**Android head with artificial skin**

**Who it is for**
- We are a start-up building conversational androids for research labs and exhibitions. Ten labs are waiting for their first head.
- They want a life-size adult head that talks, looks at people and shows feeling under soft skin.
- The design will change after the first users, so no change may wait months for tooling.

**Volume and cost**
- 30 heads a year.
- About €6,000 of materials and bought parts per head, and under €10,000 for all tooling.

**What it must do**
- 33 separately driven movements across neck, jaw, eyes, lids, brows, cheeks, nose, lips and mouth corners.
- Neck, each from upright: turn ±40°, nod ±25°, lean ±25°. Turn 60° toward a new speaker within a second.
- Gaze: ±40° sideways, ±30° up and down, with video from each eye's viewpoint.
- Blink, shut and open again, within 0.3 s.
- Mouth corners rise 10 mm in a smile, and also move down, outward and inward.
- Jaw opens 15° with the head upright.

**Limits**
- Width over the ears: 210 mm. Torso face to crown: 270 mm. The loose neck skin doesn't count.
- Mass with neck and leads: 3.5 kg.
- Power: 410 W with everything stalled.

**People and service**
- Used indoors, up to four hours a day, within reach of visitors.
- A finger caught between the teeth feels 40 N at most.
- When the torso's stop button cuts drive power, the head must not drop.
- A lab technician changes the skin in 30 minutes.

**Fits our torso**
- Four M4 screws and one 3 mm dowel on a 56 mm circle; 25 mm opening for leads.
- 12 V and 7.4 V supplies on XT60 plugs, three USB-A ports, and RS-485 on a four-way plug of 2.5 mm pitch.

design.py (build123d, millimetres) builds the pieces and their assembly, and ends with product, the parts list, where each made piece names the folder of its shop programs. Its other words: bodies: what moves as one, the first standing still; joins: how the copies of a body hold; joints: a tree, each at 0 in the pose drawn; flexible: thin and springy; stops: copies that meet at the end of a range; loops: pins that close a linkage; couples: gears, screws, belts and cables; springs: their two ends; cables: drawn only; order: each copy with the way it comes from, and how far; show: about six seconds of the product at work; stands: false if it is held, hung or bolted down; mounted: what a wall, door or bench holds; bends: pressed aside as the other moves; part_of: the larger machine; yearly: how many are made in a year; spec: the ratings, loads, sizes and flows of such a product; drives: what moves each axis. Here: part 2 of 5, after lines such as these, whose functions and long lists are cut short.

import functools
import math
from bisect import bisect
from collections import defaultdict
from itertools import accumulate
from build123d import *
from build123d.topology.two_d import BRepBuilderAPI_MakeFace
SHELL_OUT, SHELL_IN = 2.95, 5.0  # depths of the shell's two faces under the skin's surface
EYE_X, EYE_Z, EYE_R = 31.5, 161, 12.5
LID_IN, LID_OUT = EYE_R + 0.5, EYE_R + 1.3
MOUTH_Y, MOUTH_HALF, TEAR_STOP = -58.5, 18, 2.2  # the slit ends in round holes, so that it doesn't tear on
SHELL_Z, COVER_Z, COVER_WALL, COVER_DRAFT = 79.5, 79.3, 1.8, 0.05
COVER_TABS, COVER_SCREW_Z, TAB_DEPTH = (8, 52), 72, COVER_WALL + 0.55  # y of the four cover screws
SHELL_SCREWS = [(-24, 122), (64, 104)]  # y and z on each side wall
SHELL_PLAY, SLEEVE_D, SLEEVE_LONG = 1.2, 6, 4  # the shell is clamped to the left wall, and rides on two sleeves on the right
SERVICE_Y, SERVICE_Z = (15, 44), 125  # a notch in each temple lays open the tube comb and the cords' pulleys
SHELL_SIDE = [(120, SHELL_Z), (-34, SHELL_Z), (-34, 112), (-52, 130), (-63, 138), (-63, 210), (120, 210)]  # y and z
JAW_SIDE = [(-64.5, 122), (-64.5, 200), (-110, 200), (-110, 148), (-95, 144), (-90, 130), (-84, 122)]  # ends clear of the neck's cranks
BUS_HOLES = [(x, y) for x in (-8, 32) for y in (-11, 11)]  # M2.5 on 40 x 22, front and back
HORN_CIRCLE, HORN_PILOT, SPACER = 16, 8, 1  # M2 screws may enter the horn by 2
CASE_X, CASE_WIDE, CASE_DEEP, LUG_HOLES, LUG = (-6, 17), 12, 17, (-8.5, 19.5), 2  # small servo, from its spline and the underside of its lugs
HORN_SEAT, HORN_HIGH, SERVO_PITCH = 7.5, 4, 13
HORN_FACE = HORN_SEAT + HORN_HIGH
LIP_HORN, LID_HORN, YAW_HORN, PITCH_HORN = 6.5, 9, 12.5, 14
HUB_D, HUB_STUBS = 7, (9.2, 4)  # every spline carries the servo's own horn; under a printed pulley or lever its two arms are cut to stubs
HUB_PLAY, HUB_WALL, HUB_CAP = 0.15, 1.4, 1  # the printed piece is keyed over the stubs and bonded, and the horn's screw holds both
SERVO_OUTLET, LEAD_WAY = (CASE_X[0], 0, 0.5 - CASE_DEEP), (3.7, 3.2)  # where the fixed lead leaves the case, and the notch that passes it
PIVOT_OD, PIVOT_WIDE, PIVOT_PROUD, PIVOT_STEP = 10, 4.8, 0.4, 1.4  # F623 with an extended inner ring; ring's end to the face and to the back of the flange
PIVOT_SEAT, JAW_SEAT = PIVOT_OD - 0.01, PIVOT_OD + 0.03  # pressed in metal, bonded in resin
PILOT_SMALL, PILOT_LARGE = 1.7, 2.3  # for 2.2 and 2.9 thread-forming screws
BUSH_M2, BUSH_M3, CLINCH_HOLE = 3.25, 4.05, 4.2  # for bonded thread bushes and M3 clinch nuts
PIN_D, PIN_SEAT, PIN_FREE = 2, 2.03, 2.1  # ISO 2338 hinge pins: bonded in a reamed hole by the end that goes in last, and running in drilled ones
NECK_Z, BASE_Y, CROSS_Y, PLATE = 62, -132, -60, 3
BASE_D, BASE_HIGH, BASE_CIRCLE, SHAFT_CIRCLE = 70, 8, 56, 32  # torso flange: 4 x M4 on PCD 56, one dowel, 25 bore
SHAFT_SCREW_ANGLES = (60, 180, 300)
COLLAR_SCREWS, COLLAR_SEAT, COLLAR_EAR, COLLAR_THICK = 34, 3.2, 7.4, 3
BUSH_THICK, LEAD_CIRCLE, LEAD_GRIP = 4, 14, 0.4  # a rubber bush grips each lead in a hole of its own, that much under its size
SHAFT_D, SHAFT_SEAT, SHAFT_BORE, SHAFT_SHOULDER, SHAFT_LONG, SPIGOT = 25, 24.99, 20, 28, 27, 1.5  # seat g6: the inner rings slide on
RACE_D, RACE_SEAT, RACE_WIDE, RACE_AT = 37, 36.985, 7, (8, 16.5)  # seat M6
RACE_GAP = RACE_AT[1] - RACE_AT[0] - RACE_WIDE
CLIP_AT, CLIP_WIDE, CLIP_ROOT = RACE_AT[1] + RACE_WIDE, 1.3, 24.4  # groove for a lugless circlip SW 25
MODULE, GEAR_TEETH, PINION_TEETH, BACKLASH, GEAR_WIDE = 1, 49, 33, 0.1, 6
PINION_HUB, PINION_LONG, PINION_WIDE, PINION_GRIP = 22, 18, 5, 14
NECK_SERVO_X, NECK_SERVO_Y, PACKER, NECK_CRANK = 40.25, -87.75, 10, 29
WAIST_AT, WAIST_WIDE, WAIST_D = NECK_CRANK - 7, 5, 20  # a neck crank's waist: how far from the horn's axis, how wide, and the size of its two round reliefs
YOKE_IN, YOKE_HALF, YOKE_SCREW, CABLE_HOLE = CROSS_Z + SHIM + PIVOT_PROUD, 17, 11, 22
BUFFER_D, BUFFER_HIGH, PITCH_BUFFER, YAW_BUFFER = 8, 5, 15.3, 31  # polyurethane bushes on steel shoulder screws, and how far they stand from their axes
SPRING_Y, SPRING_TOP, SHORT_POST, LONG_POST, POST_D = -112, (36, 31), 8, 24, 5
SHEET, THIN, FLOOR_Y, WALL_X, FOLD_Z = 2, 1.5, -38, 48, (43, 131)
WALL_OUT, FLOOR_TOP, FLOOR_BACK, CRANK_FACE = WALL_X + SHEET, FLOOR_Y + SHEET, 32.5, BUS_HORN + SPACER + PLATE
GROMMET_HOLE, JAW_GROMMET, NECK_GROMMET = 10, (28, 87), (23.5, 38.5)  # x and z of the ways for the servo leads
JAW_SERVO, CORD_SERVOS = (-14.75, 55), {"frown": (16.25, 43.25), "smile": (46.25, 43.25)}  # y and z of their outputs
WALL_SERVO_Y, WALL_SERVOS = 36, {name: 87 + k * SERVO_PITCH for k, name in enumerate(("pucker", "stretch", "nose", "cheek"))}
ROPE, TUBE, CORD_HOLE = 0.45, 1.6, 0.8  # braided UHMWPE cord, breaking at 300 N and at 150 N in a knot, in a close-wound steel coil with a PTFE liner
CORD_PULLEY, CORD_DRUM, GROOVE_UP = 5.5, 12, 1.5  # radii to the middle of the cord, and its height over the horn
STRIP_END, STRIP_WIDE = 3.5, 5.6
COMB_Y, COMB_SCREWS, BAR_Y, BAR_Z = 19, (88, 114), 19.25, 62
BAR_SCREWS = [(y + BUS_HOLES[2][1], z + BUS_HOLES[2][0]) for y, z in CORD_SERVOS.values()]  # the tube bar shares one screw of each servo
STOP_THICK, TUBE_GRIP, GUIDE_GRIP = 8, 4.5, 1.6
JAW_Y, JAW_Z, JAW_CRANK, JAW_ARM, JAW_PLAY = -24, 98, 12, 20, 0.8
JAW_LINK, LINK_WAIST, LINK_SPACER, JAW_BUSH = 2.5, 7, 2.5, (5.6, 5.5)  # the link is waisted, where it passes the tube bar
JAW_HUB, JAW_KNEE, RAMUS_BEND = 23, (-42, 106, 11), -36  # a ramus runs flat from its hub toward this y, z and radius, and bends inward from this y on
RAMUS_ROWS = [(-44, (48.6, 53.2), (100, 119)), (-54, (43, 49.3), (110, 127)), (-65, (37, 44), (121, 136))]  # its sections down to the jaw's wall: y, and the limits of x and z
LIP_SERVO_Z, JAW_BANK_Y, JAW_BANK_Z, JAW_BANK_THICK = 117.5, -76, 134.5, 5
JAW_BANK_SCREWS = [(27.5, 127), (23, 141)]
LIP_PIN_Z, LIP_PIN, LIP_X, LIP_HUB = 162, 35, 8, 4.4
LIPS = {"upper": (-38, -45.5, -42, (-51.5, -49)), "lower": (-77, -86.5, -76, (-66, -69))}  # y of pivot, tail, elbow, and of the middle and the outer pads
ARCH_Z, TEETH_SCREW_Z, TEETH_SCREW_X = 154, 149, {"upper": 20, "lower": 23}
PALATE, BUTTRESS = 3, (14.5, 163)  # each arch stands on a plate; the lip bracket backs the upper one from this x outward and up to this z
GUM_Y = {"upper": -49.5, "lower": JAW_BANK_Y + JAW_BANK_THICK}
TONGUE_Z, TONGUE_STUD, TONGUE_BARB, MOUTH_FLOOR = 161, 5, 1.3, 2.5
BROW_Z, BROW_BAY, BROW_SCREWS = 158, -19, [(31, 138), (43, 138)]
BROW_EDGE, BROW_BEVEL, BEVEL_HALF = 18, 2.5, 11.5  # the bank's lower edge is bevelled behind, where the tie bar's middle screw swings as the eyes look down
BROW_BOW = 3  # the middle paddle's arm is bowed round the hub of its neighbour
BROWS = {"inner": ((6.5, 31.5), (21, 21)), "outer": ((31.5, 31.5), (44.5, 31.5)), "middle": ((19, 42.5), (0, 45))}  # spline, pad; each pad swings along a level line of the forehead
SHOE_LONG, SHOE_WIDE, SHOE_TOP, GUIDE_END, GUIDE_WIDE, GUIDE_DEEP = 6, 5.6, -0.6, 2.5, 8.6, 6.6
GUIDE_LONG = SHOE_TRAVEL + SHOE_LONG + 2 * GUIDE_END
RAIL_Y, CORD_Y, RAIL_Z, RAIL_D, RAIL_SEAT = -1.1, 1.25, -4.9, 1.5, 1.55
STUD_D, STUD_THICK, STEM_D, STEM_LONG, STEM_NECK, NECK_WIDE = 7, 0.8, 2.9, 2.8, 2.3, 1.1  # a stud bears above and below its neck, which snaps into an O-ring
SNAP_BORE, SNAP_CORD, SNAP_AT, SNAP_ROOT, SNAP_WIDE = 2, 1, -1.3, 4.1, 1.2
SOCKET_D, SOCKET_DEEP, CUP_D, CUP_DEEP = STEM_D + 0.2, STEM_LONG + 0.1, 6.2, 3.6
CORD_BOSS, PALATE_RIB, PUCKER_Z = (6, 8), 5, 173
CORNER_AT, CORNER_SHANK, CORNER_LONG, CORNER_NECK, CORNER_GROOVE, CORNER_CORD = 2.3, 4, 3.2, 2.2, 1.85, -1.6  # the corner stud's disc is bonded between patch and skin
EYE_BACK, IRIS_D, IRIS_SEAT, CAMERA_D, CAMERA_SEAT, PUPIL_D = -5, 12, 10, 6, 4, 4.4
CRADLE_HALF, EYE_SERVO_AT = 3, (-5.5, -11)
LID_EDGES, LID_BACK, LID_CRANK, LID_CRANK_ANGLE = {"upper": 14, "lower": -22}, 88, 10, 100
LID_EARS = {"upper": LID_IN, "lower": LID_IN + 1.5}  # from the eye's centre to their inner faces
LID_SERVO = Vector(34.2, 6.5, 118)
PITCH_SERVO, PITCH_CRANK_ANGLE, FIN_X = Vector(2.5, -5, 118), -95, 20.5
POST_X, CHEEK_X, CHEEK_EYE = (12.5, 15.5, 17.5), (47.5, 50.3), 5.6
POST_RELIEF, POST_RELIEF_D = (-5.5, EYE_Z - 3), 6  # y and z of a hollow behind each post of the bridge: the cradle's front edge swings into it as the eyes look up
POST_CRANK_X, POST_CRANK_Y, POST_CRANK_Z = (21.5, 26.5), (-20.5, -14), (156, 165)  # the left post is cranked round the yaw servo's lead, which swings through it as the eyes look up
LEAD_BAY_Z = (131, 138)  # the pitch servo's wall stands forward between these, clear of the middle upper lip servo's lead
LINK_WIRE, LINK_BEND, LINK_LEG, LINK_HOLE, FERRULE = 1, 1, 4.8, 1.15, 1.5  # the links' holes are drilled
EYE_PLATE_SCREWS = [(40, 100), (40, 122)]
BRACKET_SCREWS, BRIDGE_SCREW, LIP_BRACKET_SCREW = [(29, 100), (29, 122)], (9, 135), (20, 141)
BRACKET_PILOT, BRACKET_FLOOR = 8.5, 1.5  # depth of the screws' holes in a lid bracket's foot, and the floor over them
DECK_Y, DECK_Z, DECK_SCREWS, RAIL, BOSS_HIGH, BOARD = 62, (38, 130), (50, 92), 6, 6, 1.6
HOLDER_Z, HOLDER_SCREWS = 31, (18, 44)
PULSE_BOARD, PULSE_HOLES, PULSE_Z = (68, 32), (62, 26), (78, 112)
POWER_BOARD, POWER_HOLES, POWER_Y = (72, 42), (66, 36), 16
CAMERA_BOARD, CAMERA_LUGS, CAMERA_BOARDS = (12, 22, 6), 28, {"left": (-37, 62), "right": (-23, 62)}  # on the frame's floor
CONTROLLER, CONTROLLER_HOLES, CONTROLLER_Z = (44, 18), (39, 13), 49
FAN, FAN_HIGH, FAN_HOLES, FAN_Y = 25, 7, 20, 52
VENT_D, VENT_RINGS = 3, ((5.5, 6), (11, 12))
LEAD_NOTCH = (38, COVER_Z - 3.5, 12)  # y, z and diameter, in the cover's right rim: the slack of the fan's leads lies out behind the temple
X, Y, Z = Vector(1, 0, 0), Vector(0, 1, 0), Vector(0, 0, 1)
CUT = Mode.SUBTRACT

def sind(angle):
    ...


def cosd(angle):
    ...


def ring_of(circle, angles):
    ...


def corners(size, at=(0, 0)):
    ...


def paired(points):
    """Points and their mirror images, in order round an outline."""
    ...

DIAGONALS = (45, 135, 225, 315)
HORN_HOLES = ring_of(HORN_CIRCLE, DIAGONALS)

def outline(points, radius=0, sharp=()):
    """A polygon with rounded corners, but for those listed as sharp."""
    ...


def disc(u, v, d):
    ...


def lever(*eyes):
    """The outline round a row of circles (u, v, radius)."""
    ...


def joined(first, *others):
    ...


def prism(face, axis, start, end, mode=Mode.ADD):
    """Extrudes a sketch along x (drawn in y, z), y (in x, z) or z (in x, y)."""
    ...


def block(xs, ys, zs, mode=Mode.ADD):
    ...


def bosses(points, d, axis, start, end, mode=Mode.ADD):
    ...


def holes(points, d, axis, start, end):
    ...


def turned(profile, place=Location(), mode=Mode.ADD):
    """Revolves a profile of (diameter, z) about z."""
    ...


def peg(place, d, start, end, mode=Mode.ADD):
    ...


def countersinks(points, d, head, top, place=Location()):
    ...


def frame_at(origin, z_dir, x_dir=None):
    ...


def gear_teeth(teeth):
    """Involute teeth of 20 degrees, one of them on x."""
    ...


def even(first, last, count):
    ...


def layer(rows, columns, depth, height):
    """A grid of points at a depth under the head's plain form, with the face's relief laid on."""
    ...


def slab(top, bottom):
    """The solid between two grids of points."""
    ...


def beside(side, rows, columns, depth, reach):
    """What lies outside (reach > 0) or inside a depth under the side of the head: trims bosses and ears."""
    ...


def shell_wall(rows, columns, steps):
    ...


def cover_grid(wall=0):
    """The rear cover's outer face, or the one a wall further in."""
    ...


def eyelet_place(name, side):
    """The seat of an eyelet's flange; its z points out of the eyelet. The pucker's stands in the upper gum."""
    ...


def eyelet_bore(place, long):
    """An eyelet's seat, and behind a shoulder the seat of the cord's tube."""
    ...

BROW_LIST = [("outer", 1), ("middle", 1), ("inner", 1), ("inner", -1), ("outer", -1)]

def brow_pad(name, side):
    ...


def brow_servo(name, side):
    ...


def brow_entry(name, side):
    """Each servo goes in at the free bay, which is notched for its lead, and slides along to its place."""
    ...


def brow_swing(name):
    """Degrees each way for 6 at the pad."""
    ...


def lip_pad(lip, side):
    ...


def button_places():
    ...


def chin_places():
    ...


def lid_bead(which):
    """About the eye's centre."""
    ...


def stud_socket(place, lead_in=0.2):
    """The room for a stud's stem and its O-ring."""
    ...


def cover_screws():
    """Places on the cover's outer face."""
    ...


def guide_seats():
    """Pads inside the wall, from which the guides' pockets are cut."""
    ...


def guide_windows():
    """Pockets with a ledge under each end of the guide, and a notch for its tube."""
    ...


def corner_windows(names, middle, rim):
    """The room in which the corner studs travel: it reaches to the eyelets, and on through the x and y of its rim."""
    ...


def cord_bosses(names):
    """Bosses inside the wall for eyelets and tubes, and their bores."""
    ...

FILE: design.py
def make_face_shell():
    seats, pockets, cords = guide_seats(), guide_windows(), ("smile", "stretch")
    lugs, bores = cord_bosses(cords)
    with BuildPart() as inside:
        for side, gap in ((-1, 0), (1, SHELL_PLAY)):
            for y, z in SHELL_SCREWS:
                turned([(0, 0), (8.4, 0), (10, 0.8), (10, 21), (0, 21)], frame_at((side * (WALL_OUT + gap), y, z), X * side))
        for place in cover_screws():  # tabs that carry the cover's inserts
            x, y, _ = place.position
            block((x - math.copysign(6.5, x), x + math.copysign(2, x)), (y - 4, y + 4), (COVER_SCREW_Z - 4, SHELL_Z + 7))
        add(slab(*(layer(even(0, 11.4, 34), even(0, 16, 40), depth, lambda x, y, z: z) for depth in (-12, SHELL_IN - 1))), mode=CUT)
        for place in cover_screws():
            seat = place * Pos(0, 0, -TAB_DEPTH) * Solid.extrude(disc(0, 0, 24), (0, 0, 8))
            add(seat.split(Plane.XY.offset(SHELL_Z + 0.5), Keep.BOTTOM), mode=CUT)
    with BuildPart() as windows:
        for side in (-1, 1):
            prism(outline(corners((39, 30), (side * 35, 0)), 7), "z", 144, 190)
        for name, side in BROW_LIST:
            (x0, y0), (x1, y1) = BROWS[name]
            arc = [Vector(x0, y0) + Vector(x1 - x0, y1 - y0).rotate(Axis.Z, way * brow_swing(name)) for way in (-1, 1)]
            prism(lever(*((side * p.X, p.Y, 6.6) for p in arc)), "z", 150, 190)
        prism(outline(corners((38, 52), (0, -61)), 5), "z", 160, 200)
        prism(outline([(SERVICE_Y[0], 70), (SERVICE_Y[1], 70), (SERVICE_Y[1], SERVICE_Z), (SERVICE_Y[0], SERVICE_Z)], 6), "x", -80, 80)
    with BuildPart() as part:
        add(shell_wall((0, 13.4), (0, 16), 60))
        prism(outline(SHELL_SIDE), "x", -90, 90, Mode.INTERSECT)
        add(windows.solids(), mode=CUT)
        add(corner_windows(cords, (29, -54), [(38.5, -68), (12, -68), (12, -39)]), mode=CUT)
        add(inside.solids())
        add(seats + lugs)
        add([place * Pos(0, 0, -CUP_DEEP) * Solid.make_cylinder(CUP_D / 2, CUP_DEEP - 1) for place in button_places()])
        add(pockets + bores, mode=CUT)
        drills = [stud_socket(place, 0.5) for place in button_places()]
        drills += [place * Pos(0, 0, -9) * Solid.make_cylinder(BUSH_M3 / 2, 9) for place in cover_screws()]
        for y, z in SHELL_SCREWS:
            drills.append(frame_at((-WALL_OUT, y, z), -X) * Solid.make_cylinder(1.7, 6).fuse(Pos(0, 0, SLEEVE_LONG) * Solid.make_cylinder(3.1, 24)))
            drills.append(frame_at((WALL_OUT, y, z), X) * Solid.make_cylinder(SLEEVE_D / 2 + 0.05, 24))
        add(drills, mode=CUT)
    return part.part


def vents():
    return [(0, FAN_Y)] + [(x, FAN_Y + y) for radius, count in VENT_RINGS for x, y in ring_of(2 * radius, even(0, 360, count)[:-1])]


def make_rear_cover():
    with BuildPart() as part:
        add(slab(cover_grid(), cover_grid(COVER_WALL)))
        add([Pos(x, y, -1) * Solid.make_cylinder(VENT_D / 2, 14) for x, y in vents()], mode=CUT)
        add([place * Pos(0, 0, -4) * Solid.make_cylinder(1.7, 6) for place in cover_screws()], mode=CUT)
        prism(disc(*LEAD_NOTCH), "x", WALL_OUT, 80, CUT)
    return part.part


def make_jaw():
    inner, outer, face = WALL_OUT + JAW_PLAY, WALL_OUT + PIVOT_WIDE + 0.6, WALL_X + CRANK_FACE + LINK_SPACER
    pivot, eye = (JAW_Y, JAW_Z), (JAW_Y + JAW_ARM, JAW_Z)
    foot_y, foot_x, foot_z = RAMUS_ROWS[-1]
    lugs, bores = cord_bosses(["frown"])
    with BuildPart() as ribs_in:
        for side in (-1, 1):
            for x, z in JAW_BANK_SCREWS:
                prism(lever((side * x, z, 3.2), (side * 42, z, 3.2)), "y", JAW_BANK_Y - 5, JAW_BANK_Y)
            pad = [(foot_y, foot_z[0]), (foot_y, foot_z[1]), (JAW_BANK_Y - 2, foot_z[1]), (JAW_BANK_Y - 2, foot_z[0] + 4)]
            prism(outline(pad), "x", side * foot_x[0], side * 54)  # ties the ramus to the wall and to the bank's rear rib
            add(beside(side, (12, 17.5), (4, 6.6), SHELL_IN - 1, 30), mode=CUT)
    with BuildPart() as rami:
        for side in (-1, 1):
            prism(lever((*pivot, JAW_HUB / 2), JAW_KNEE), "x", side * inner, side * outer)
        split(bisect_by=Plane((0, RAMUS_BEND, 0), z_dir=Y))
        for side, bend in zip((-1, 1), rami.faces().group_by(Axis.Y)[0].sort_by(Axis.X)):
            sections = [[(side * x0, y, z0), (side * x1, y, z0), (side * x1, y, z1), (side * x0, y, z1)] for y, (x0, x1), (z0, z1) in RAMUS_ROWS]
            loft([bend, *(Face(Wire.make_polygon(points)) for points in sections)])
        prism(lever((*pivot, JAW_HUB / 2), (*eye, 5.6)), "x", inner, outer)  # the arm that the link pulls
        bosses([eye], 11.6, "x", inner, face)
        holes([eye], JAW_BUSH[0] + 0.05, "x", 0, 60)
        holes([pivot], JAW_SEAT, "x", -60, 60)
        for side in (-1, 1):
            holes([pivot], 11.8, "x", side * (WALL_OUT + PIVOT_WIDE - PIVOT_STEP - 0.3), side * 60)  # room for the bearing's flange
    with BuildPart() as part:
        add(shell_wall((12, 18), (1.2, 14.8), 30))
        prism(outline(JAW_SIDE), "x", -90, 90, Mode.INTERSECT)
        prism(outline(corners((38, 40), (0, -61)), 5), "z", 166, 200, CUT)
        add(corner_windows(["frown"], (26, -70), [(12, -81), (12, -58), (37, -58)]), mode=CUT)
        add(ribs_in.solids())
        add(rami.solids())
        add(lugs)
        add([place * Pos(0, 0, -CUP_DEEP) * Solid.make_cylinder(CUP_D / 2, CUP_DEEP - 1.4) for place in chin_places()])
        add(bores + [stud_socket(place, 0.5) for place in chin_places()], mode=CUT)
        holes(paired(JAW_BANK_SCREWS), PILOT_SMALL, "y", JAW_BANK_Y - 5.2, JAW_BANK_Y)
    return part.part


PUCKER_RIB = PUCKER_Z - TEETH_SCREW_Z + 3


def teeth_place(lip):
    up = 1 if lip == "upper" else -1
    return frame_at((0, GUM_Y[lip], ARCH_Z), Y * -up, X * up)


def make_teeth(lip):
    """The gum stands on z = 0 and the arch opens toward -y."""
    upper = lip == "upper"
    wide, deep = (19, 20) if upper else (18, 19)
    high = abs(GUM_Y[lip] - MOUTH_Y) - 0.5
    x, y = TEETH_SCREW_X[lip], TEETH_SCREW_Z - ARCH_Z
    with BuildPart() as part:
        with BuildSketch():
            Ellipse(wide, deep)
            Rectangle(2 * wide, deep, align=(Align.CENTER, Align.MAX), mode=CUT)
        extrude(amount=high - 5.5)
        prism(outline(paired([(x + 3, y - 3), (x + 3, y + 3), (wide - 2.5, 8.5)]), 1.5), "z", 0, PALATE)
        holes(paired([(x, y)]), 2.4, "z", 0, PALATE)
        if not upper:
            with BuildSketch(Plane.XY.offset(MOUTH_FLOOR)):
                Ellipse(wide - 5.5, deep - 4.5)
            extrude(amount=high, mode=CUT)
            prism(outline(corners((2 * x - 7, 12), (0, y - 3)), 1), "z", 0, PALATE, CUT)  # the lip servos stand here
        for angle, width, thick in ((9.5, 5, 2.6), (27, 4.2, 2.6), (43, 4.2, 3.4), (60, 4.4, 4), (78.5, 4.8, 4.4)):
            for side in (-1, 1):
                tooth = Pos(side * (wide - 2.7) * sind(angle), (deep - 2.2) * cosd(angle), high - 6) * Rot(0, 0, -side * angle)
                crown = Solid.extrude(outline(corners((width, thick)), 1.1), (0, 0, 6))
                add(tooth * crown.fillet(0.8, crown.edges().group_by(Axis.Z)[-1]))
        if upper:
            for side in (-1, 1):  # ribs that lead the pucker's tubes to their eyelets
                place = teeth_place(lip).inverse() * eyelet_place("pucker", side)
                peg(place, PALATE_RIB, -PUCKER_RIB, 0)
                add(eyelet_bore(place, PUCKER_RIB), mode=CUT)
        else:
            holes([(0, TONGUE_Z - ARCH_Z)], TONGUE_STUD, "z", 0, MOUTH_FLOOR)
            holes([(0, TONGUE_Z - ARCH_Z)], TONGUE_STUD + 2, "z", 0, MOUTH_FLOOR - TONGUE_BARB)
    return part.part


def make_tongue():
    with BuildPart() as part:
        prism(outline(paired([(11.5, -8), (10.5, 0), (5, 6.3)]), 3.5), "z", 0, 3)
        loft([Pos(0, 0, z) * outline(paired([(11.5, -8), (10.5, 0), (5, 6.3)]), 3.5).scale(size, about=(0, 0, 0)) for z, size in ((3, 1), (4.6, 0.92), (5.8, 0.74), (6.4, 0.45))])
        turned([(0, 0), (TONGUE_STUD, 0), (TONGUE_STUD, -TONGUE_BARB), (TONGUE_STUD + 1.2, -TONGUE_BARB), (TONGUE_STUD - 0.6, -MOUTH_FLOOR), (0, -MOUTH_FLOOR)])
    return part.part


def stud_profile(d):
    return [(STEM_D - 1, -STEM_LONG), (STEM_D, 0.5 - STEM_LONG), (STEM_D, 0), (d, 0), (d, STUD_THICK)]


def make_skin_stud(d):
    with BuildPart() as part:
        turned([(0, -STEM_LONG), *stud_profile(d), (0, STUD_THICK)])
        turned(corners((2, NECK_WIDE), (STEM_NECK + 1, SNAP_AT)), mode=CUT)
    return part.part


CORNER_PROFILE = [(CORNER_SHANK - 0.6, -CORNER_LONG), (CORNER_SHANK, 0.3 - CORNER_LONG), (CORNER_SHANK, 0), (STUD_D, 0), (STUD_D, STUD_THICK)]


def make_corner_stud():
    """The running loops of four cords lie side by side in its groove."""
    with BuildPart() as part:
        turned([(0, -CORNER_LONG), *CORNER_PROFILE, (0, STUD_THICK)])
        turned(corners((2, CORNER_GROOVE), (CORNER_NECK + 1, CORNER_CORD)), mode=CUT)
    return part.part


def make_guide():
    half = GUIDE_LONG / 2
    with BuildPart() as part:
        with BuildSketch(Plane.XZ):
            with BuildLine():
                crown = ThreePointArc((-half, -0.9 - half ** 2 / 80), (0, -0.9), (half, -0.9 - half ** 2 / 80))
                Polyline(crown @ 0, (-half, -GUIDE_DEEP), (half, -GUIDE_DEEP), crown @ 1)
            make_face()
        extrude(amount=GUIDE_WIDE / 2, both=True)
        prism(outline(corners((2 * (half - GUIDE_END), SHOE_WIDE + 0.4))), "z", -GUIDE_DEEP, 0, CUT)
        holes([(RAIL_Y, RAIL_Z)], RAIL_SEAT, "x", -half, half)
        holes([(CORD_Y, RAIL_Z)], CORD_HOLE, "x", 0, half)
        holes([(CORD_Y, RAIL_Z)], TUBE + 0.1, "x", half - GUIDE_GRIP, half)  # the shoe is drawn toward this end, which seats the tube
    return part.part


def make_shoe():
    with BuildPart() as part:
        prism(outline(corners((SHOE_LONG, SHOE_WIDE))), "z", -GUIDE_DEEP, SHOE_TOP)
        chamfer(part.edges().group_by(Axis.Z)[-1], 0.7)
        holes([(RAIL_Y, RAIL_Z)], RAIL_D + 0.2, "x", -SHOE_LONG, SHOE_LONG)
        holes([(CORD_Y, RAIL_Z)], CORD_HOLE, "x", -SHOE_LONG, SHOE_LONG)
        holes([(CORD_Y, RAIL_Z)], TUBE + 0.1, "x", -SHOE_LONG, GUIDE_GRIP - SHOE_LONG / 2)  # seat of the cord's knot
        add(stud_socket(Pos(0, 0, SHOE_TOP)), mode=CUT)
    return part.part


def stud_cup(place):
    peg(place, CUP_D, -CUP_DEEP, -0.1)
    peg(place, 14, -0.1, 5, CUT)
    add(stud_socket(place), mode=CUT)


def hub_outline(grow=0):
    long, wide = HUB_STUBS
    return joined(disc(0, 0, HUB_D + 2 * grow), lever(*((end * (long - wide) / 2, 0, wide / 2 + grow) for end in (-1, 1))))


def hub_pocket():
    prism(hub_outline(HUB_PLAY), "z", 0, HORN_HIGH, CUT)
    holes([(0, 0)], 2.4, "z", HORN_HIGH, HORN_HIGH + HUB_CAP)


def make_brow_paddle(name, side):
    pad = (brow_servo(name, side) * Pos(0, 0, HORN_SEAT)).inverse() * brow_pad(name, side)
    x, y, z = (pad * Pos(0, 0, -SOCKET_DEEP)).position
    with BuildPart() as part:
        prism(hub_outline(HUB_WALL), "z", 0, HORN_HIGH + HUB_CAP)
        chamfer(part.edges().group_by(Axis.Z)[-1], 0.9)
        bow = [(x / 2 - BROW_BOW, y * 0.6, 2.7)] if name == "middle" else []
        prism(lever((0, 0, 4), *bow, (x, y, 2.7)), "z", 0, 2.6)
        if z > 3:
            bosses([(x, y)], 4.6, "z", 0, z + 0.3)
        stud_cup(pad)
        hub_pocket()
    return part.part


def lip_pivot(lip, side):
    return Pos(side * LIP_X, LIPS[lip][0], LIP_PIN_Z)


def make_lip_paddle(lip, side):
    pivot, tail, elbow, _ = LIPS[lip]
    pad = lip_pivot(lip, side).inverse() * lip_pad(lip, side)
    _, y, z = (pad * Pos(0, 0, -SOCKET_DEEP)).position
    with BuildPart() as part:
        prism(lever((tail - pivot, 0, 1.9), (0, 0, 2.5), (elbow - pivot, z - (1 if lip == "upper" else 1.2 if side == 0 else 0.5), 1.8), (y, z, 1.5)), "x", -1.5, 1.5)
        bosses([(0, 0)], 5.6, "x", -LIP_HUB / 2, LIP_HUB / 2)
        stud_cup(pad)
        holes([(0, 0)], PIN_FREE, "x", -4, 4)
        holes([(tail - pivot, 0)], LINK_HOLE, "x", -2, 2)
    return part.part


def lip_ears(y, root):
    """Four ears that carry a lip pin between and beside its three paddles."""
    room = LIP_HUB / 2 + 0.3
    for side in (-1, 1):
        for x0, x1 in ((room, LIP_X - room), (LIP_X + room, LIP_PIN / 2)):
            prism(lever((root, LIP_PIN_Z - 6, 1.9), (y, LIP_PIN_Z, 2.8)), "x", side * x0, side * x1)
    holes([(y, LIP_PIN_Z)], PIN_SEAT, "x", -20, 20)


def make_lip_bracket():
    x, z = LIP_BRACKET_SCREW
    with BuildPart() as part:
        prism(outline(paired([(x + 3.5, z - 2.8), (x + 3.5, 153), (18, 158)]), 1.5), "y", FLOOR_TOP - 5, FLOOR_TOP)
        for side in (-1, 1):
            prism(lever((side * x, z, 3.2), (side * TEETH_SCREW_X["upper"], TEETH_SCREW_Z, 3.2)), "y", GUM_Y["upper"], FLOOR_TOP)
        block((-LIP_PIN / 2, LIP_PIN / 2), (GUM_Y["upper"], FLOOR_TOP - 5), (130, 155), CUT)  # the lip links pass here
        web = [(GUM_Y["upper"], TEETH_SCREW_Z + 1), (GUM_Y["upper"], BUTTRESS[1]), (LIPS["upper"][0], BUTTRESS[1]), (LIPS["upper"][0], TEETH_SCREW_Z + 1)]
        for side in (-1, 1):
            prism(outline(web), "x", side * BUTTRESS[0], side * LIP_PIN / 2)
        lip_ears(LIPS["upper"][0], FLOOR_TOP - 2.5)
        holes(paired([LIP_BRACKET_SCREW]), PILOT_LARGE, "y", FLOOR_TOP - 9, FLOOR_TOP)
        holes(paired([(TEETH_SCREW_X["upper"], TEETH_SCREW_Z)]), PILOT_SMALL, "y", GUM_Y["upper"], GUM_Y["upper"] + 8)
    return part.part


def servo_window(place, start, end, wide=SERVO_PITCH):
    extrude(place * Pos(0, 0, start) * outline(corners((CASE_X[1] - CASE_X[0] + 0.5, wide), (sum(CASE_X) / 2, 0))), end - start, mode=CUT)


def lead_notch(place, start, end):
    """Passes a servo's fixed lead as its case goes through the window."""
    extrude(place * Pos(CASE_X[0], 0, start) * outline(corners((2 * LEAD_WAY[0], LEAD_WAY[1])), 0.6), end - start, mode=CUT)


def servo_seats(places, start, end, wide=SERVO_PITCH, pilots=LUG_HOLES):
    """Windows and pilot holes for small servos."""
    for place in places:
        servo_window(place, start, end, wide)
        for x in pilots:
            peg(place * Pos(x, 0), PILOT_SMALL, start, end, CUT)


def lip_servo(lip, side):
    if lip == "upper":
        return frame_at((side * SERVO_PITCH, FLOOR_Y, LIP_SERVO_Z), -Y, -Z)
    return frame_at((side * SERVO_PITCH, JAW_BANK_Y, JAW_BANK_Z), -Y, Z)


def lip_link_ends(lip, side):
    """The middles of the horn's and of the paddle's eye."""
    return point(lip_servo(lip, side), 0, 0, HORN_FACE - 1) + X * (side or 1) * LIP_HORN, Vector(side * LIP_X, LIPS[lip][1], LIP_PIN_Z)


def lip_link_corners(lip, side):
    """From the horn's eye: one leg stands in the horn, the other lies in the paddle's tail."""
    horn, tail = lip_link_ends(lip, side)
    out = X * (side or 1)
    return [Y * -(1.2 + FERRULE), Y * (1.1 + LINK_BEND), tail - horn + out * (1.4 + LINK_BEND), tail - horn - out * (1.7 + FERRULE)]


def make_lip_link(lip, side):
    bends = lip_link_corners(lip, side)
    with BuildPart() as part:
        with BuildLine() as path:
            FilletPolyline(*bends, radius=LINK_BEND)
        with BuildSketch(Plane(bends[0], z_dir=Y)):
            Circle(LINK_WIRE / 2)
        sweep(path=path.wire())
    return part.part


def make_jaw_bank():
    top = JAW_BANK_Y + JAW_BANK_THICK
    with BuildPart() as part:
        prism(outline(paired([(31, 123), (31, 131), (26.5, 136), (25.5, 151), (19, 158.5)]), 1.5), "y", JAW_BANK_Y, top)
        lip_ears(LIPS["lower"][0], top - 2.5)
        block((-20, 20), (JAW_BANK_Y - 4, JAW_BANK_Y), (150, 156.5), CUT)
        for side in (-1, 0, 1):  # the rear screws stand in the leads' notches, and go into a nut strip
            servo_seats([lip_servo("lower", side)], -JAW_BANK_THICK, 0, pilots=LUG_HOLES[1:])
            lead_notch(lip_servo("lower", side), -JAW_BANK_THICK, 0)
        holes(paired(JAW_BANK_SCREWS), 2.4, "y", JAW_BANK_Y, top)
        holes(paired([(TEETH_SCREW_X["lower"], TEETH_SCREW_Z)]), PILOT_SMALL, "y", JAW_BANK_Y, top)
    return part.part


def make_brow_bank():
    with BuildPart() as part:
        prism(outline(paired([(24, BROW_EDGE), (41, 20.5), (41, 50), (36, 56)]), 2), "z", BROW_Z - 4.5, BROW_Z)
        bevel = Pos(BROW_EDGE, BROW_Z - 4.5) * outline([(0, 0), (BROW_BEVEL, 0), (0, BROW_BEVEL)])
        prism(bevel, "x", EYE_SERVO_AT[0] - BEVEL_HALF, EYE_SERVO_AT[0] + BEVEL_HALF, CUT)
        for side in (-1, 1):
            leg = [(WALL_X, 134), (WALL_X, 148), (43, BROW_Z), (38.5, BROW_Z), (38.5, 150), (40, 134)]
            prism(outline([(side * x, z) for x, z in leg]), "y", 26, 48)
            holes(BROW_SCREWS, PILOT_LARGE, "x", side * 38, side * WALL_X)
        servo_seats([brow_servo(*brow) for brow in BROW_LIST], -4.5, 0)
        servo_window(brow_entry("inner", 1), -4.5, 0)
        for name in ("inner", "middle"):
            lead_notch(brow_entry(name, 1), -4.5, 0)
    return part.part


def make_pitch_horn():
    with BuildPart() as part:
        prism(joined(hub_outline(HUB_WALL), lever((0, 0, 4.5), (PITCH_HORN, 0, 2))), "z", 1, HORN_HIGH + HUB_CAP)
        bosses([(PITCH_HORN, 0)], 3.6, "z", HORN_HIGH, HORN_HIGH + PITCH_BOSS)
        hub_pocket()
        holes([(PITCH_HORN, 0)], LINK_HOLE, "z", 0, HORN_HIGH + PITCH_BOSS)
    return part.part


def cord_rim(radius, bore, face):
    """A grooved rim on a face. The cord goes in through a hole in the groove, and is knotted inside."""
    middle, root, tip = face + GROOVE_UP, 2 * radius - ROPE, 2 * radius + 1.2
    turned([(bore, face - 1.5), (tip, face - 1.5), (tip, middle - 0.5), (root, middle - 0.3), (root, middle + 0.3), (tip, middle + 0.5), (tip, middle + 1.4), (bore, middle + 1.4)])
    holes([(0, middle)], CORD_HOLE, "x", bore / 2 - 0.5, tip / 2)


def make_cord_pulley():
    with BuildPart() as part:
        bosses([(0, 0)], HUB_STUBS[0] + 2 * HUB_WALL, "z", 1, HORN_HIGH + HUB_CAP)
        cord_rim(CORD_PULLEY, 7.6, HORN_HIGH)
        hub_pocket()
    return part.part


def make_cord_drum():
    with BuildPart() as part:
        bosses([(0, 0)], 2 * CORD_DRUM, "z", 0, PLATE)
        cord_rim(CORD_DRUM, HORN_CIRCLE + 4.4, PLATE)
        holes([(0, 0)], HORN_PILOT + 0.2, "z", 0, PLATE)
        holes(HORN_HOLES, 2.2, "z", 0, PLATE)
    return part.part


def strip_holes(count):
    return [((k - (count - 1) / 2) * SERVO_PITCH, 0) for k in range(count)]


def make_nut_strip(count):
    """Takes the screws of one row of lugs of so many servos; its y points away from their cases."""
    with BuildPart() as part:
        prism(outline(corners(((count - 1) * SERVO_PITCH + 2 * STRIP_END, STRIP_WIDE), (0, 0.5)), 1), "z", 0, SHEET)
        holes(strip_holes(count), 2, "z", 0, SHEET)
    return part.part


def make_horn_spacer():
    """Lifts a crank clear of the wall that its servo is screwed to."""
    with BuildPart() as part:
        bosses([(0, 0)], 20.4, "z", 0, SPACER)
        holes([(0, 0)], HORN_PILOT + 0.2, "z", 0, SPACER)
        holes(HORN_HOLES, 2.2, "z", 0, SPACER)
    return part.part


def make_crank(radius, hole):
    with BuildPart() as part:
        prism(lever((0, 0, 11), (radius, 0, 4.5)), "z", 0, PLATE)
        holes([(0, 0)], HORN_PILOT + 0.2, "z", 0, PLATE)
        holes(HORN_HOLES, 2.2, "z", 0, PLATE)
        holes([(radius, 0)], hole, "z", 0, PLATE)
    return part.part


def make_neck_crank():
    """In a deep nod and lean the pushrod's shank dips into the waist. Both edges are relieved, so that one crank serves either side."""
    crank = make_crank(NECK_CRANK, 3)
    with BuildPart() as part:
        add(crank)
        holes([(WAIST_AT, side * (WAIST_WIDE + WAIST_D) / 2) for side in (-1, 1)], WAIST_D, "z", 0, PLATE)
    return part.part


JAW_PINS = [(JAW_SERVO[0] + JAW_CRANK * cosd(15), JAW_SERVO[1] - JAW_CRANK * sind(15)), (JAW_Y + JAW_ARM, JAW_Z)]


def make_jaw_link():
    eyes = [(0, 0), (math.dist(*JAW_PINS), 0)]
    with BuildPart() as part:
        prism(joined(lever(*((*eye, LINK_WAIST / 2) for eye in eyes)), *(disc(*eye, 9) for eye in eyes)), "z", 0, JAW_LINK)
        holes(eyes, 4.1, "z", 0, JAW_LINK)
    return part.part

def tube_stop(tubes, high):
    """Stands on the frame's wall and takes the ends of the coil tubes, which leave toward +y."""
    prism(outline(corners((tubes[-1] - tubes[0] + 5, 6)), 1), "z", 0, STOP_THICK)
    for x in tubes:
        prism(outline(corners((5, 6), (x, 0)), 1), "z", 0, max(high + 2.2, STOP_THICK))
    holes([(x, high) for x in tubes], ROPE + 0.45, "y", -3, 3)
    holes([(x, high) for x in tubes], TUBE + 0.1, "y", 3 - TUBE_GRIP, 3)


COMB_HIGH = HORN_FACE - LUG - SHEET + GROOVE_UP
BAR_HIGH = CRANK_FACE - SHEET + GROOVE_UP
BAR_TUBES = CORD_SERVOS["smile"][0] - CORD_SERVOS["frown"][0]


def make_tube_comb():
    with BuildPart() as part:
        tube_stop(even(-1.5 * SERVO_PITCH, 1.5 * SERVO_PITCH, 3), COMB_HIGH)
        holes(paired([((COMB_SCREWS[1] - COMB_SCREWS[0]) / 2, 0)]), 2.3, "z", 0, STOP_THICK)
    return part.part


def make_tube_bar():
    """Its feet are slotted, so that it fits either wall."""
    tubes, reach, shift = (-BAR_TUBES / 2, BAR_TUBES / 2), BAR_SCREWS[0][1] - BAR_Z, BAR_SCREWS[0][0] - BAR_Y + BAR_TUBES / 2
    with BuildPart() as part:
        tube_stop(tubes, BAR_HIGH)
        for x in tubes:
            prism(outline([(x + u, v) for u, v in paired([(2, 0), (5, reach - 3), (5, reach + 3.5)])], 1), "z", 0, PLATE)
            prism(lever((x - shift, reach, 1.4), (x + shift, reach, 1.4)), "z", 0, PLATE, CUT)
    return part.part


# ---------------------------------------------------------------- pieces: eyes
CAMERA_LEAD, CAMERA_WAY, PLUG_WAY = (2.9, -5), (3.8, -5.4), 4.4  # the way passes the 4 x 1.4 plug on the camera's lead
ROOT_SLOT, ROOT_END = 2.8, (2.2, -3.8)


def make_eyeball():
    with BuildPart() as part:
        Sphere(EYE_R)
        block((-15, 15), (-15, 15), (EYE_BACK, IRIS_SEAT + 3), Mode.INTERSECT)
        prism(lever((0, -3, 3.2), (0, -YAW_HORN, 2.9)), "y", CRADLE_HALF + 0.5, CRADLE_HALF + 3.5)
        swing = joined(disc(0, 0, 5.6), outline([(0, 2.7), (15, -11.5), (15, -15), (-15, -15), (-15, -11.5)]))
        prism(swing, "y", -CRADLE_HALF - 0.15, CRADLE_HALF + 0.15, CUT)  # room for the cradle's post
        holes([(0, 0)], PIN_SEAT, "y", -15, 15)  # through, so that the pin can be driven out
        holes([(0, -YAW_HORN)], BUSH_M2, "y", 0, 8)
        holes([(0, 0)], IRIS_D + 0.1, "z", IRIS_SEAT, 15)
        holes([(0, 0)], CAMERA_D + 0.1, "z", CAMERA_SEAT, 15)
        prism(lever((0, 0, PLUG_WAY / 2), (*CAMERA_WAY, PLUG_WAY / 2)), "z", CAMERA_SEAT, CAMERA_SEAT + 3.4, CUT)
        prism(lever((0, 0, ROOT_SLOT / 2), (*ROOT_END, ROOT_SLOT / 2)), "z", CAMERA_SEAT, IRIS_SEAT, CUT)  # the lead's root goes down here, under the bezel
        holes([CAMERA_WAY], PLUG_WAY, "z", EYE_BACK, CAMERA_SEAT + 1)
        block((CAMERA_WAY[0] - 1.4, CAMERA_WAY[0] + 1.4), (CAMERA_WAY[1], -CRADLE_HALF), (EYE_BACK, 1.6), CUT)
    return part.part


def make_iris_bezel():
    """Closes the camera's pocket and centres its lens."""
    with BuildPart() as part:
        Sphere(EYE_R)
        bosses([(0, 0)], IRIS_D, "z", IRIS_SEAT, 15, Mode.INTERSECT)
        holes([(0, 0)], PUPIL_D + 0.1, "z", 0, 15)
    return part.part


def lid_pin(up):
    return up * LID_CRANK * sind(LID_CRANK_ANGLE), LID_CRANK * cosd(LID_CRANK_ANGLE)


def make_lid(which, side):
    """Its origin is the eye's centre; the crank is on the temple's side."""
    up = 1 if which == "upper" else -1
    pin = lid_pin(up)
    ear = LID_EARS[which]
    with BuildPart() as part:
        Sphere(LID_OUT, rotation=(0, 90, 0))
        prism(outline([(0, 0)] + [(25 * sind(a), 25 * cosd(a)) for a in (LID_EDGES[which], up * 55, up * LID_BACK)]), "x", -20, 20, Mode.INTERSECT)
        for end in (-1, 1):
            prism(lever((up * 1.5, 0.4, 1.6), (up * 4.6, 0.6, 1.8)), "x", end * (LID_IN - 1.5), end * (ear + 1.2))
        prism(lever((up * 4.9, -0.2, 2.8), (*pin, 2)), "x", side * (LID_IN - 0.3), side * (LID_IN + 1.2))
        holes([(0, 0)], 3.6 if up > 0 else 5, "x", -20, 20)
        Sphere(LID_IN, rotation=(0, 90, 0), mode=CUT)
        for end in (-1, 1):
            prism(lever((0, 0, 2.1), (up * 3.5, 0.5, 1.5)), "x", end * ear, end * (ear + 1.2))
        add(lid_bead(which))
        holes([(0, 0)], PIN_FREE, "x", -20, 20)
        holes([pin], LINK_HOLE, "x", side * 12, side * 20)
    return part.part


def eye_yaw_servo():
    return frame_at((EYE_SERVO_AT[0], -CRADLE_HALF - LUG, EYE_SERVO_AT[1]), Y, X)


PITCH_PIN = (PITCH_HORN * sind(PITCH_CRANK_ANGLE), PITCH_HORN * cosd(PITCH_CRANK_ANGLE))


def make_eye_cradle():
    """Its origin lies between the eyes' centres."""
    with BuildPart() as part:
        prism(outline(paired([(16.5, -20.5), (17, -18.3), (EYE_X + 2, -18.3), (EYE_X + 2, -13.3), (17, -13.3), (16.5, -4.5), (12, -3.4)])), "y", -CRADLE_HALF, CRADLE_HALF)
        for side in (-1, 1):
            prism(joined(disc(side * EYE_X, 0, 4.8), outline(corners((3.2, 14), (side * EYE_X, -7)))), "y", -CRADLE_HALF, CRADLE_HALF)
            prism(lever((0, -4, CRADLE_HALF - 0.2), (0, 0, 2.6)), "x", side * (POST_X[0] - 3.8), side * (POST_X[0] - 0.3))
        prism(lever((0, -15.2, 2), (-9, -10.5, 2.2), (*PITCH_PIN, 2.1)), "x", FIN_X - 1, FIN_X + 1)
        block((FIN_X + 1, FIN_X + 3.2), (-CRADLE_HALF, -0.5), (-19, -13), CUT)  # the pitch link passes here
        servo_seats([eye_yaw_servo()], LUG, LUG + 2 * CRADLE_HALF, CASE_WIDE + 0.4)
        holes(paired([(EYE_X, 0)]), PIN_FREE, "y", -5, 5)
        holes([(0, 0)], PIN_D + 0.2, "x", -15, 15)  # no reamer reaches these: epoxy fills the gap, while the bridge's drilled posts hold the pins in line
        holes([PITCH_PIN], LINK_HOLE, "x", FIN_X - 1, FIN_X + 1)
    return part.part


TIE_PINS = [(-EYE_X, 0), EYE_SERVO_AT, (EYE_X, 0)]


def make_tie_bar():
    with BuildPart() as part:
        prism(lever((*TIE_PINS[0], 2.9), (-25, -5.6, 1.7), (*TIE_PINS[1], 2.9), (25, -5.6, 1.7), (*TIE_PINS[2], 2.9)), "z", 0, THIN)
        holes(TIE_PINS, 2.65, "z", 0, THIN)
    return part.part


def lid_servo(which, side):
    return frame_at((side * LID_SERVO.X, LID_SERVO.Y * (1 if which == "upper" else -1), LID_SERVO.Z), X * side, -Z)


def make_lid_bracket(side):
    """Its window is open at the top: the servos slide in sideways with their leads, and their lugs tie the two prongs."""
    foot, top, wall = FLOOR_TOP + SHEET, LID_SERVO.Y + CASE_WIDE / 2, LID_SERVO.X
    with BuildPart() as part:
        prism(outline([(foot, 95), (top, 95), (top, 131), (foot, 131)], 2), "x", side * (wall - 5), side * wall)
        block((side * (wall - 9.5), side * wall), (foot, foot + BRACKET_PILOT + BRACKET_FLOOR), (95, 131))
        arm = [(wall - 5, 129.5), (44, 129.5), (CHEEK_X[1], 136), (CHEEK_X[1], 152), (CHEEK_X[0], 152), (45.5, 142), (40, 137), (wall - 5, 135)]
        prism(outline([(side * x, z) for x, z in arm]), "y", -3, 3)
        prism(lever((0, 150, 2.9), (0, EYE_Z, CHEEK_EYE / 2)), "x", side * CHEEK_X[0], side * CHEEK_X[1])
        prism(outline([(side * (CHEEK_X[1] + x), EYE_Z + z) for x, z in ((0, 2.1), (-1.5, 3.3), (0, 3.3))]), "y", -3, 3, CUT)  # follows the temple
        servo_seats([lid_servo(which, side) for which in LID_EDGES], -5, 0)
        holes([(0, EYE_Z)], PIN_SEAT, "x", side * 45, side * 52)
        holes([(side * x, z) for x, z in BRACKET_SCREWS], PILOT_LARGE, "y", foot, foot + BRACKET_PILOT)
    return part.part


def eye_pitch_servo():
    return frame_at(PITCH_SERVO, X, -Z)


def make_eye_bridge():
    """Carries the inner pivots of cradle and lids, and the pitch servo."""
    foot = FLOOR_TOP + SHEET
    with BuildPart() as part:
        prism(outline([(foot, 125), (foot, 166), (foot + 4, 166), (foot + 4, 142), (foot + 9, 138.5), (foot + 9, 125)]), "x", -POST_X[2], POST_X[2])
        for side in (-1, 1):
            prism(lever((foot + 4.5, EYE_Z, 4.4), (-9, EYE_Z + 4.3, 3.1), (0, EYE_Z, 2.6)), "x", side * POST_X[0], side * POST_X[2])
            block((side * POST_X[1], side * POST_X[2]), (-9, 9), (EYE_Z - 9, EYE_Z + 9), CUT)  # the lids' ears swing here
        holes([POST_RELIEF], POST_RELIEF_D, "x", -POST_X[2], POST_X[2])
        (near, far), (under, over) = POST_CRANK_X, POST_CRANK_Y
        prism(outline([(-POST_X[1], foot), (-far, foot), (-far, under + 1.5), (-near, over - 1.5), (-POST_X[1], over)]), "z", *POST_CRANK_Z)
        prism(outline([(-POST_X[1], 142), (-far, 150), (-far, POST_CRANK_Z[1]), (-POST_X[1], POST_CRANK_Z[1])]), "y", foot, foot + 4)
        prism(outline([(0, foot + 4), (-near, foot + 4), (-near, under), (0, under)], 2), "z", POST_CRANK_Z[0], EYE_Z + 9, CUT)
        top = PITCH_SERVO.Y + CASE_WIDE / 2  # the window is open here, and the servo slides in sideways with its lead
        back, front = LEAD_BAY_Z
        wall = [(foot + 8, back), (-20, back), (-17, back - 3), (-15, 95), (top, 95), (top, 131), (-8, 132), (-18, front), (foot + 8, front)]
        prism(outline(wall), "x", PITCH_SERVO.X - 5, PITCH_SERVO.X)
        servo_seats([eye_pitch_servo()], -5, 0, CASE_WIDE + 0.4)
        holes([(0, EYE_Z)], PIN_FREE, "x", -20, 20)
        holes(PITCH_LINK_ENDS[1:], 3, "x", POST_X[1], POST_X[2])  # lets the pitch link's keeper on
        holes(paired([LIP_BRACKET_SCREW]), 6.4, "y", foot, foot + 9)
        holes(paired([BRIDGE_SCREW]), PILOT_LARGE, "y", foot, foot + 9)
    return part.part


def make_eye_plate():
    """Drawn in x and z."""
    with BuildPart() as part:
        prism(outline(paired([(21, 128), (21, 94), (45.5, 94), (45.5, 132), (25, 145), (22, 156)]), 2), "z", 0, SHEET)
        holes(paired(EYE_PLATE_SCREWS), CLINCH_HOLE, "z", 0, SHEET)
        holes(paired(BRACKET_SCREWS + [BRIDGE_SCREW, LIP_BRACKET_SCREW]), 3.2, "z", 0, SHEET)
    return part.part


def lid_link_ends(up):
    return [(up * (LID_SERVO.Y + LID_HORN), LID_SERVO.Z), (lid_pin(up)[0], EYE_Z + lid_pin(up)[1])]


PITCH_LINK_ENDS = [(PITCH_SERVO.Y + PITCH_PIN[0], PITCH_SERVO.Z + PITCH_PIN[1]), (PITCH_PIN[0], EYE_Z + PITCH_PIN[1])]
LID_LINK_X, PITCH_LINK_X = LID_SERVO.X + HORN_FACE + LINK_BEND + 0.1, FIN_X + 1 + LINK_BEND + 0.1
PITCH_BOSS = FIN_X + 1 - PITCH_SERVO.X - HORN_FACE  # brings the horn out to the plane of the cradle's fin
LID_LINK, PITCH_LINK = (math.dist(*lid_link_ends(1)), LINK_LEG), (math.dist(*PITCH_LINK_ENDS), LINK_LEG + PITCH_BOSS + 1)  # length, and the leg at the horn


def make_wire_link(length, leg):
    """Runs along x, with a leg toward -y at each end."""
    with BuildPart() as part:
        with BuildLine() as path:
            FilletPolyline((0, -leg), (0, 0), (length, 0), (length, -LINK_LEG), radius=LINK_BEND)
        with BuildSketch(Plane((0, -leg, 0), z_dir=Y)):
            Circle(LINK_WIRE / 2)
        sweep(path=path.wire())
    return part.part


# ---------------------------------------------------------------- pieces: frame and boards
FOLD_Y, FOLD_X = FLOOR_TOP + SHEET, WALL_X - SHEET  # where the frame's bends end
WALL_NUTS = SHELL_SCREWS + [(JAW_Y, JAW_Z)]


def wall_outputs(side):
    return list(CORD_SERVOS.values()) + [JAW_SERVO] * (side > 0)


def wall_screws(side):
    """Countersunk, for the cranks sweep over them."""
    return [(y + v, z + u) for y, z in wall_outputs(side) for u, v in BUS_HOLES if (y + v, z + u) not in BAR_SCREWS]


def frame_wall(side):
    """A side wall, in y and z."""
    root = [(FOLD_Y, z) for z in FOLD_Z]
    edge = [(20, FOLD_Z[1]), (26, 143), (50, 143), (69, 125), (69, 42), (61, 30), (48, 23.5), (14, 23.5), (1, 30), (-14, FOLD_Z[0])]
    cuts = [outline(corners((CASE_X[1] - CASE_X[0] + 0.5, 4 * SERVO_PITCH), (WALL_SERVO_Y + sum(CASE_X) / 2, sum(WALL_SERVOS.values()) / 4)), 0.5),
            outline(corners((12, 40), (7, 104)), 4)]
    cuts += [disc(*p, 21.2) for p in wall_outputs(side)] + [disc(*p, 2.7) for p in wall_screws(side)]
    if side < 0:
        cuts.append(outline(corners((20, 34), (-14, 68)), 5))
    cuts += [disc(WALL_SERVO_Y + u, z, 2.2) for u in LUG_HOLES for z in WALL_SERVOS.values()]
    cuts += [disc(COMB_Y, z, 2) for z in COMB_SCREWS] + [disc(*p, 2.8) for p in BAR_SCREWS]
    cuts += [disc(*p, CLINCH_HOLE) for p in WALL_NUTS]
    cuts += [disc(*p, 3.2) for p in BROW_SCREWS + [(DECK_Y + RAIL / 2, z) for z in DECK_SCREWS] + [(y, HOLDER_Z - RAIL / 2) for y in HOLDER_SCREWS]]
    return outline(root + edge, 3, root).cut(*cuts).face()


def frame_floor():
    """The floor, in x and z."""
    root = [(FOLD_X, z) for z in FOLD_Z]
    cuts = [disc(0, NECK_Z, CABLE_HOLE), outline(corners((3 * SERVO_PITCH, CASE_X[1] - CASE_X[0] + 0.5), (0, LIP_SERVO_Z - sum(CASE_X) / 2)), 0.5)]
    cuts += [disc(k * SERVO_PITCH, LIP_SERVO_Z - u, 2) for k in (-1, 0, 1) for u in LUG_HOLES]
    cuts += [disc(*p, 3.4) for p in corners((2 * YOKE_SCREW,) * 2, (0, NECK_Z)) + paired(EYE_PLATE_SCREWS)]
    cuts += [disc(*p, 7) for p in paired(BRACKET_SCREWS)] + [disc(*p, 3.2) for p in paired([SPRING_TOP])]
    cuts += [disc(x, z + end * CAMERA_LUGS / 2, 2) for x, z in CAMERA_BOARDS.values() for end in (-1, 1)]
    cuts += [disc(*p, GROMMET_HOLE) for p in paired([JAW_GROMMET, NECK_GROMMET])]
    cuts += [outline(corners((4, 6), (side * NECK_GROMMET[0], FLOOR_BACK))) for side in (-1, 1)]  # a bus lead slips in here, for its plug is too wide
    x, z = SPRING_TOP
    ear = [(x - 6.5, FLOOR_BACK), (x - 4, z - 4.8), (x + 4.8, z - 4.8), (x + 6, FOLD_Z[0])]
    return outline(paired(ear + root), 3, paired(root)).cut(*cuts).face()


def fold(u, v, way_u, way_v, thick):
    """The section of a right-angle bend about (u, v), with an inner radius of one thickness."""
    return disc(u, v, 4 * thick).cut(disc(u, v, 2 * thick)).face().intersect(outline(corners((3 * thick,) * 2, (u + 1.5 * thick * way_u, v + 1.5 * thick * way_v)))).face()


def make_main_frame():
    with BuildPart() as part:
        prism(frame_floor(), "y", FLOOR_Y, FLOOR_TOP)
        for side in (-1, 1):
            prism(fold(side * FOLD_X, FOLD_Y, side, -1, SHEET), "z", *FOLD_Z)
            prism(frame_wall(side), "x", side * WALL_X, side * WALL_OUT)
            countersinks([(side * y, z) for y, z in wall_screws(side)], 2.7, 5.7, SHEET, frame_at((side * WALL_X, 0, 0), X * side, Y * side))
    return part.part


DECK_BOSSES = [p for z in PULSE_Z for p in corners(PULSE_HOLES, (0, z))] + corners(CONTROLLER_HOLES, (0, CONTROLLER_Z))


def make_board_deck():
    with BuildPart() as part:
        block((-WALL_X, WALL_X), (0, 2.5), DECK_Z)
        for side in (-1, 1):
            block((side * (WALL_X - 5), side * WALL_X), (0, RAIL), DECK_Z)
            for z in DECK_SCREWS:
                block((side * (WALL_X - 9), side * WALL_X), (0, RAIL), (z - 4, z + 4))
            holes([(RAIL / 2, z) for z in DECK_SCREWS], PILOT_LARGE, "x", side * (WALL_X - 9), side * WALL_X)
            prism(outline(corners((8.8, 29), (side * 38.4, 112.5)), 2), "y", 0, 3, CUT)  # ways for the servo leads
            prism(outline(corners((6, 8), (side * WALL_X, SHELL_SCREWS[1][1])), 1), "y", 0, RAIL, CUT)  # passes a clinch nut
        for z in PULSE_Z:
            prism(outline(corners((48, 22), (0, z)), 5), "y", 0, 3, CUT)
        bosses(DECK_BOSSES, 5.5, "y", 0, BOSS_HIGH)
        holes(DECK_BOSSES, PILOT_SMALL, "y", 0, BOSS_HIGH)
    return part.part


def make_board_holder():
    """Stands behind the bus servos; its z points to the back of the head."""
    posts = corners(POWER_HOLES, (0, POWER_Y)) + corners((FAN_HOLES,) * 2, (0, FAN_Y))
    with BuildPart() as part:
        prism(outline(paired([(37, -6), (WALL_X, 12), (WALL_X, 50), (16, 67)]), 2), "z", 0, 2.5)
        for side in (-1, 1):
            block((side * (WALL_X - 9), side * WALL_X), (HOLDER_SCREWS[0] - 4, HOLDER_SCREWS[1] + 4), (0, RAIL))
            holes([(y, RAIL / 2) for y in HOLDER_SCREWS], PILOT_LARGE, "x", side * (WALL_X - 9), side * WALL_X)
        holes([(0, FAN_Y)], FAN - 3, "z", 0, 3)
        prism(outline(corners((50, 30), (0, POWER_Y)), 5), "z", 0, 3, CUT)
        bosses(posts, 5.5, "z", 0, BOSS_HIGH)
        holes(posts, PILOT_SMALL, "z", 0, BOSS_HIGH)
    return part.part


def make_board(size, screws):
    with BuildPart() as part:
        prism(outline(corners(size)), "z", 0, BOARD)
        holes(corners(screws), 2.7, "z", 0, BOARD)
    return part.part


# ---------------------------------------------------------------- pieces: neck
COLLAR_HOLES = [(0, side * COLLAR_SCREWS / 2) for side in (-1, 1)]
SERVO_LEAD, FINE_LEAD, POWER_LEAD, FEED_LEAD, FAN_LEAD = 2.6, 2, 3.2, 2.3, 1.6
NECK_LEADS = {"right camera": 4, "left camera": 4, "controller": 4.5, "bus": 3.5, **dict.fromkeys(("7.4 V black", "7.4 V red", "12 V black", "12 V red"), POWER_LEAD)}
IN_BORE = dict(zip(NECK_LEADS, ring_of(LEAD_CIRCLE, even(22.5, 337.5, 7))))  # x and z from the neck's axis
SHAFT_HOLES = ring_of(SHAFT_CIRCLE, SHAFT_SCREW_ANGLES)
BASE_HOLES, DOWEL_HOLE, HEAD_SEAT, LEAD_IN = ring_of(BASE_CIRCLE, DIAGONALS), (-BASE_CIRCLE / 2, 0), 3.5, 0.4


def make_neck_base():
    """The face that meets the torso is z = 0."""
    with BuildPart() as part:
        turned([(SHAFT_D, 0), (BASE_D, 0), (BASE_D, BASE_HIGH), (SHAFT_D + 2 * LEAD_IN, BASE_HIGH), (SHAFT_D, BASE_HIGH - LEAD_IN)])
        prism(lever(*((*p, COLLAR_EAR / 2 + 0.2) for p in COLLAR_HOLES)), "z", 0, COLLAR_SEAT, CUT)
        holes(COLLAR_HOLES, 2.5, "z", 0, BASE_HIGH)
        holes([(0, -YAW_BUFFER)], 3, "z", 0, BASE_HIGH)
        holes(BASE_HOLES, 4, "z", 0, BASE_HIGH)
        holes([DOWEL_HOLE], 3, "z", 0, BASE_HIGH)
        holes(SHAFT_HOLES, 3.4, "z", 0, BASE_HIGH)
        holes(SHAFT_HOLES, 6, "z", 0, HEAD_SEAT)
    return part.part


def make_lead_collar():
    """Squeezes the lead bush against the end of the shaft; its mouth is flared."""
    with BuildPart() as part:
        prism(joined(disc(0, 0, SHAFT_D - 0.3), lever(*((*p, COLLAR_EAR / 2) for p in COLLAR_HOLES))), "z", 0, COLLAR_THICK)
        countersinks([(0, 0)], SHAFT_BORE, SHAFT_BORE + 2.6, COLLAR_THICK)
        countersinks(COLLAR_HOLES, 2.8, 5.7, COLLAR_THICK)
    return part.part


def make_lead_bush():
    """Each hole is slit to the rim, so that the leads are laid in with their plugs on."""
    with BuildPart() as part:
        bosses([(0, 0)], SHAFT_D, "z", 0, BUSH_THICK)
        for name, (x, z) in IN_BORE.items():
            prism(joined(disc(x, -z, NECK_LEADS[name] - LEAD_GRIP), lever((x, -z, 0.3), (2 * x, -2 * z, 0.3))), "z", 0, BUSH_THICK, CUT)
    return part.part


def make_race_spacer():
    """Lies between the yaw bearings' inner rings."""
    return make_ring(SHAFT_D + 0.2, 28.6, RACE_GAP)


def make_neck_shaft():
    """Hollow, with the fixed yaw gear as its flange."""
    with BuildPart() as part:
        prism(gear_teeth(GEAR_TEETH), "z", 0, GEAR_WIDE)
        turned([(0, -SPIGOT), (SHAFT_D - 0.6, -SPIGOT), (SHAFT_D - 0.04, 0.3 - SPIGOT), (SHAFT_D - 0.04, 0), (SHAFT_SHOULDER, 0), (SHAFT_SHOULDER, RACE_AT[0]),
                (SHAFT_SEAT, RACE_AT[0]), (SHAFT_SEAT, CLIP_AT), (CLIP_ROOT, CLIP_AT), (CLIP_ROOT, CLIP_AT + CLIP_WIDE), (SHAFT_SEAT, CLIP_AT + CLIP_WIDE),
                (SHAFT_SEAT, SHAFT_LONG - 0.5), (SHAFT_D - 1, SHAFT_LONG), (0, SHAFT_LONG)])
        turned([(0, -SPIGOT), (SHAFT_BORE + 2, -SPIGOT), (SHAFT_BORE, 1 - SPIGOT), (SHAFT_BORE, SHAFT_LONG - 0.5), (SHAFT_BORE + 1, SHAFT_LONG), (0, SHAFT_LONG)], mode=CUT)
        holes(SHAFT_HOLES, 3, "z", 0, GEAR_WIDE)
    return part.part


def make_yaw_pinion():
    with BuildPart() as part:
        prism(gear_teeth(PINION_TEETH), "z", PINION_LONG - PINION_WIDE, PINION_LONG)
        bosses([(0, 0)], PINION_HUB, "z", 0, PINION_LONG)
        holes([(0, 0)], HORN_PILOT + 0.1, "z", 0, PINION_LONG)
        holes(HORN_HOLES, 2.2, "z", 0, PINION_LONG)
        holes(HORN_HOLES, 4.2, "z", PINION_GRIP, PINION_LONG)
    return part.part


GUARD_SCREWS = BUS_HOLES[2:]
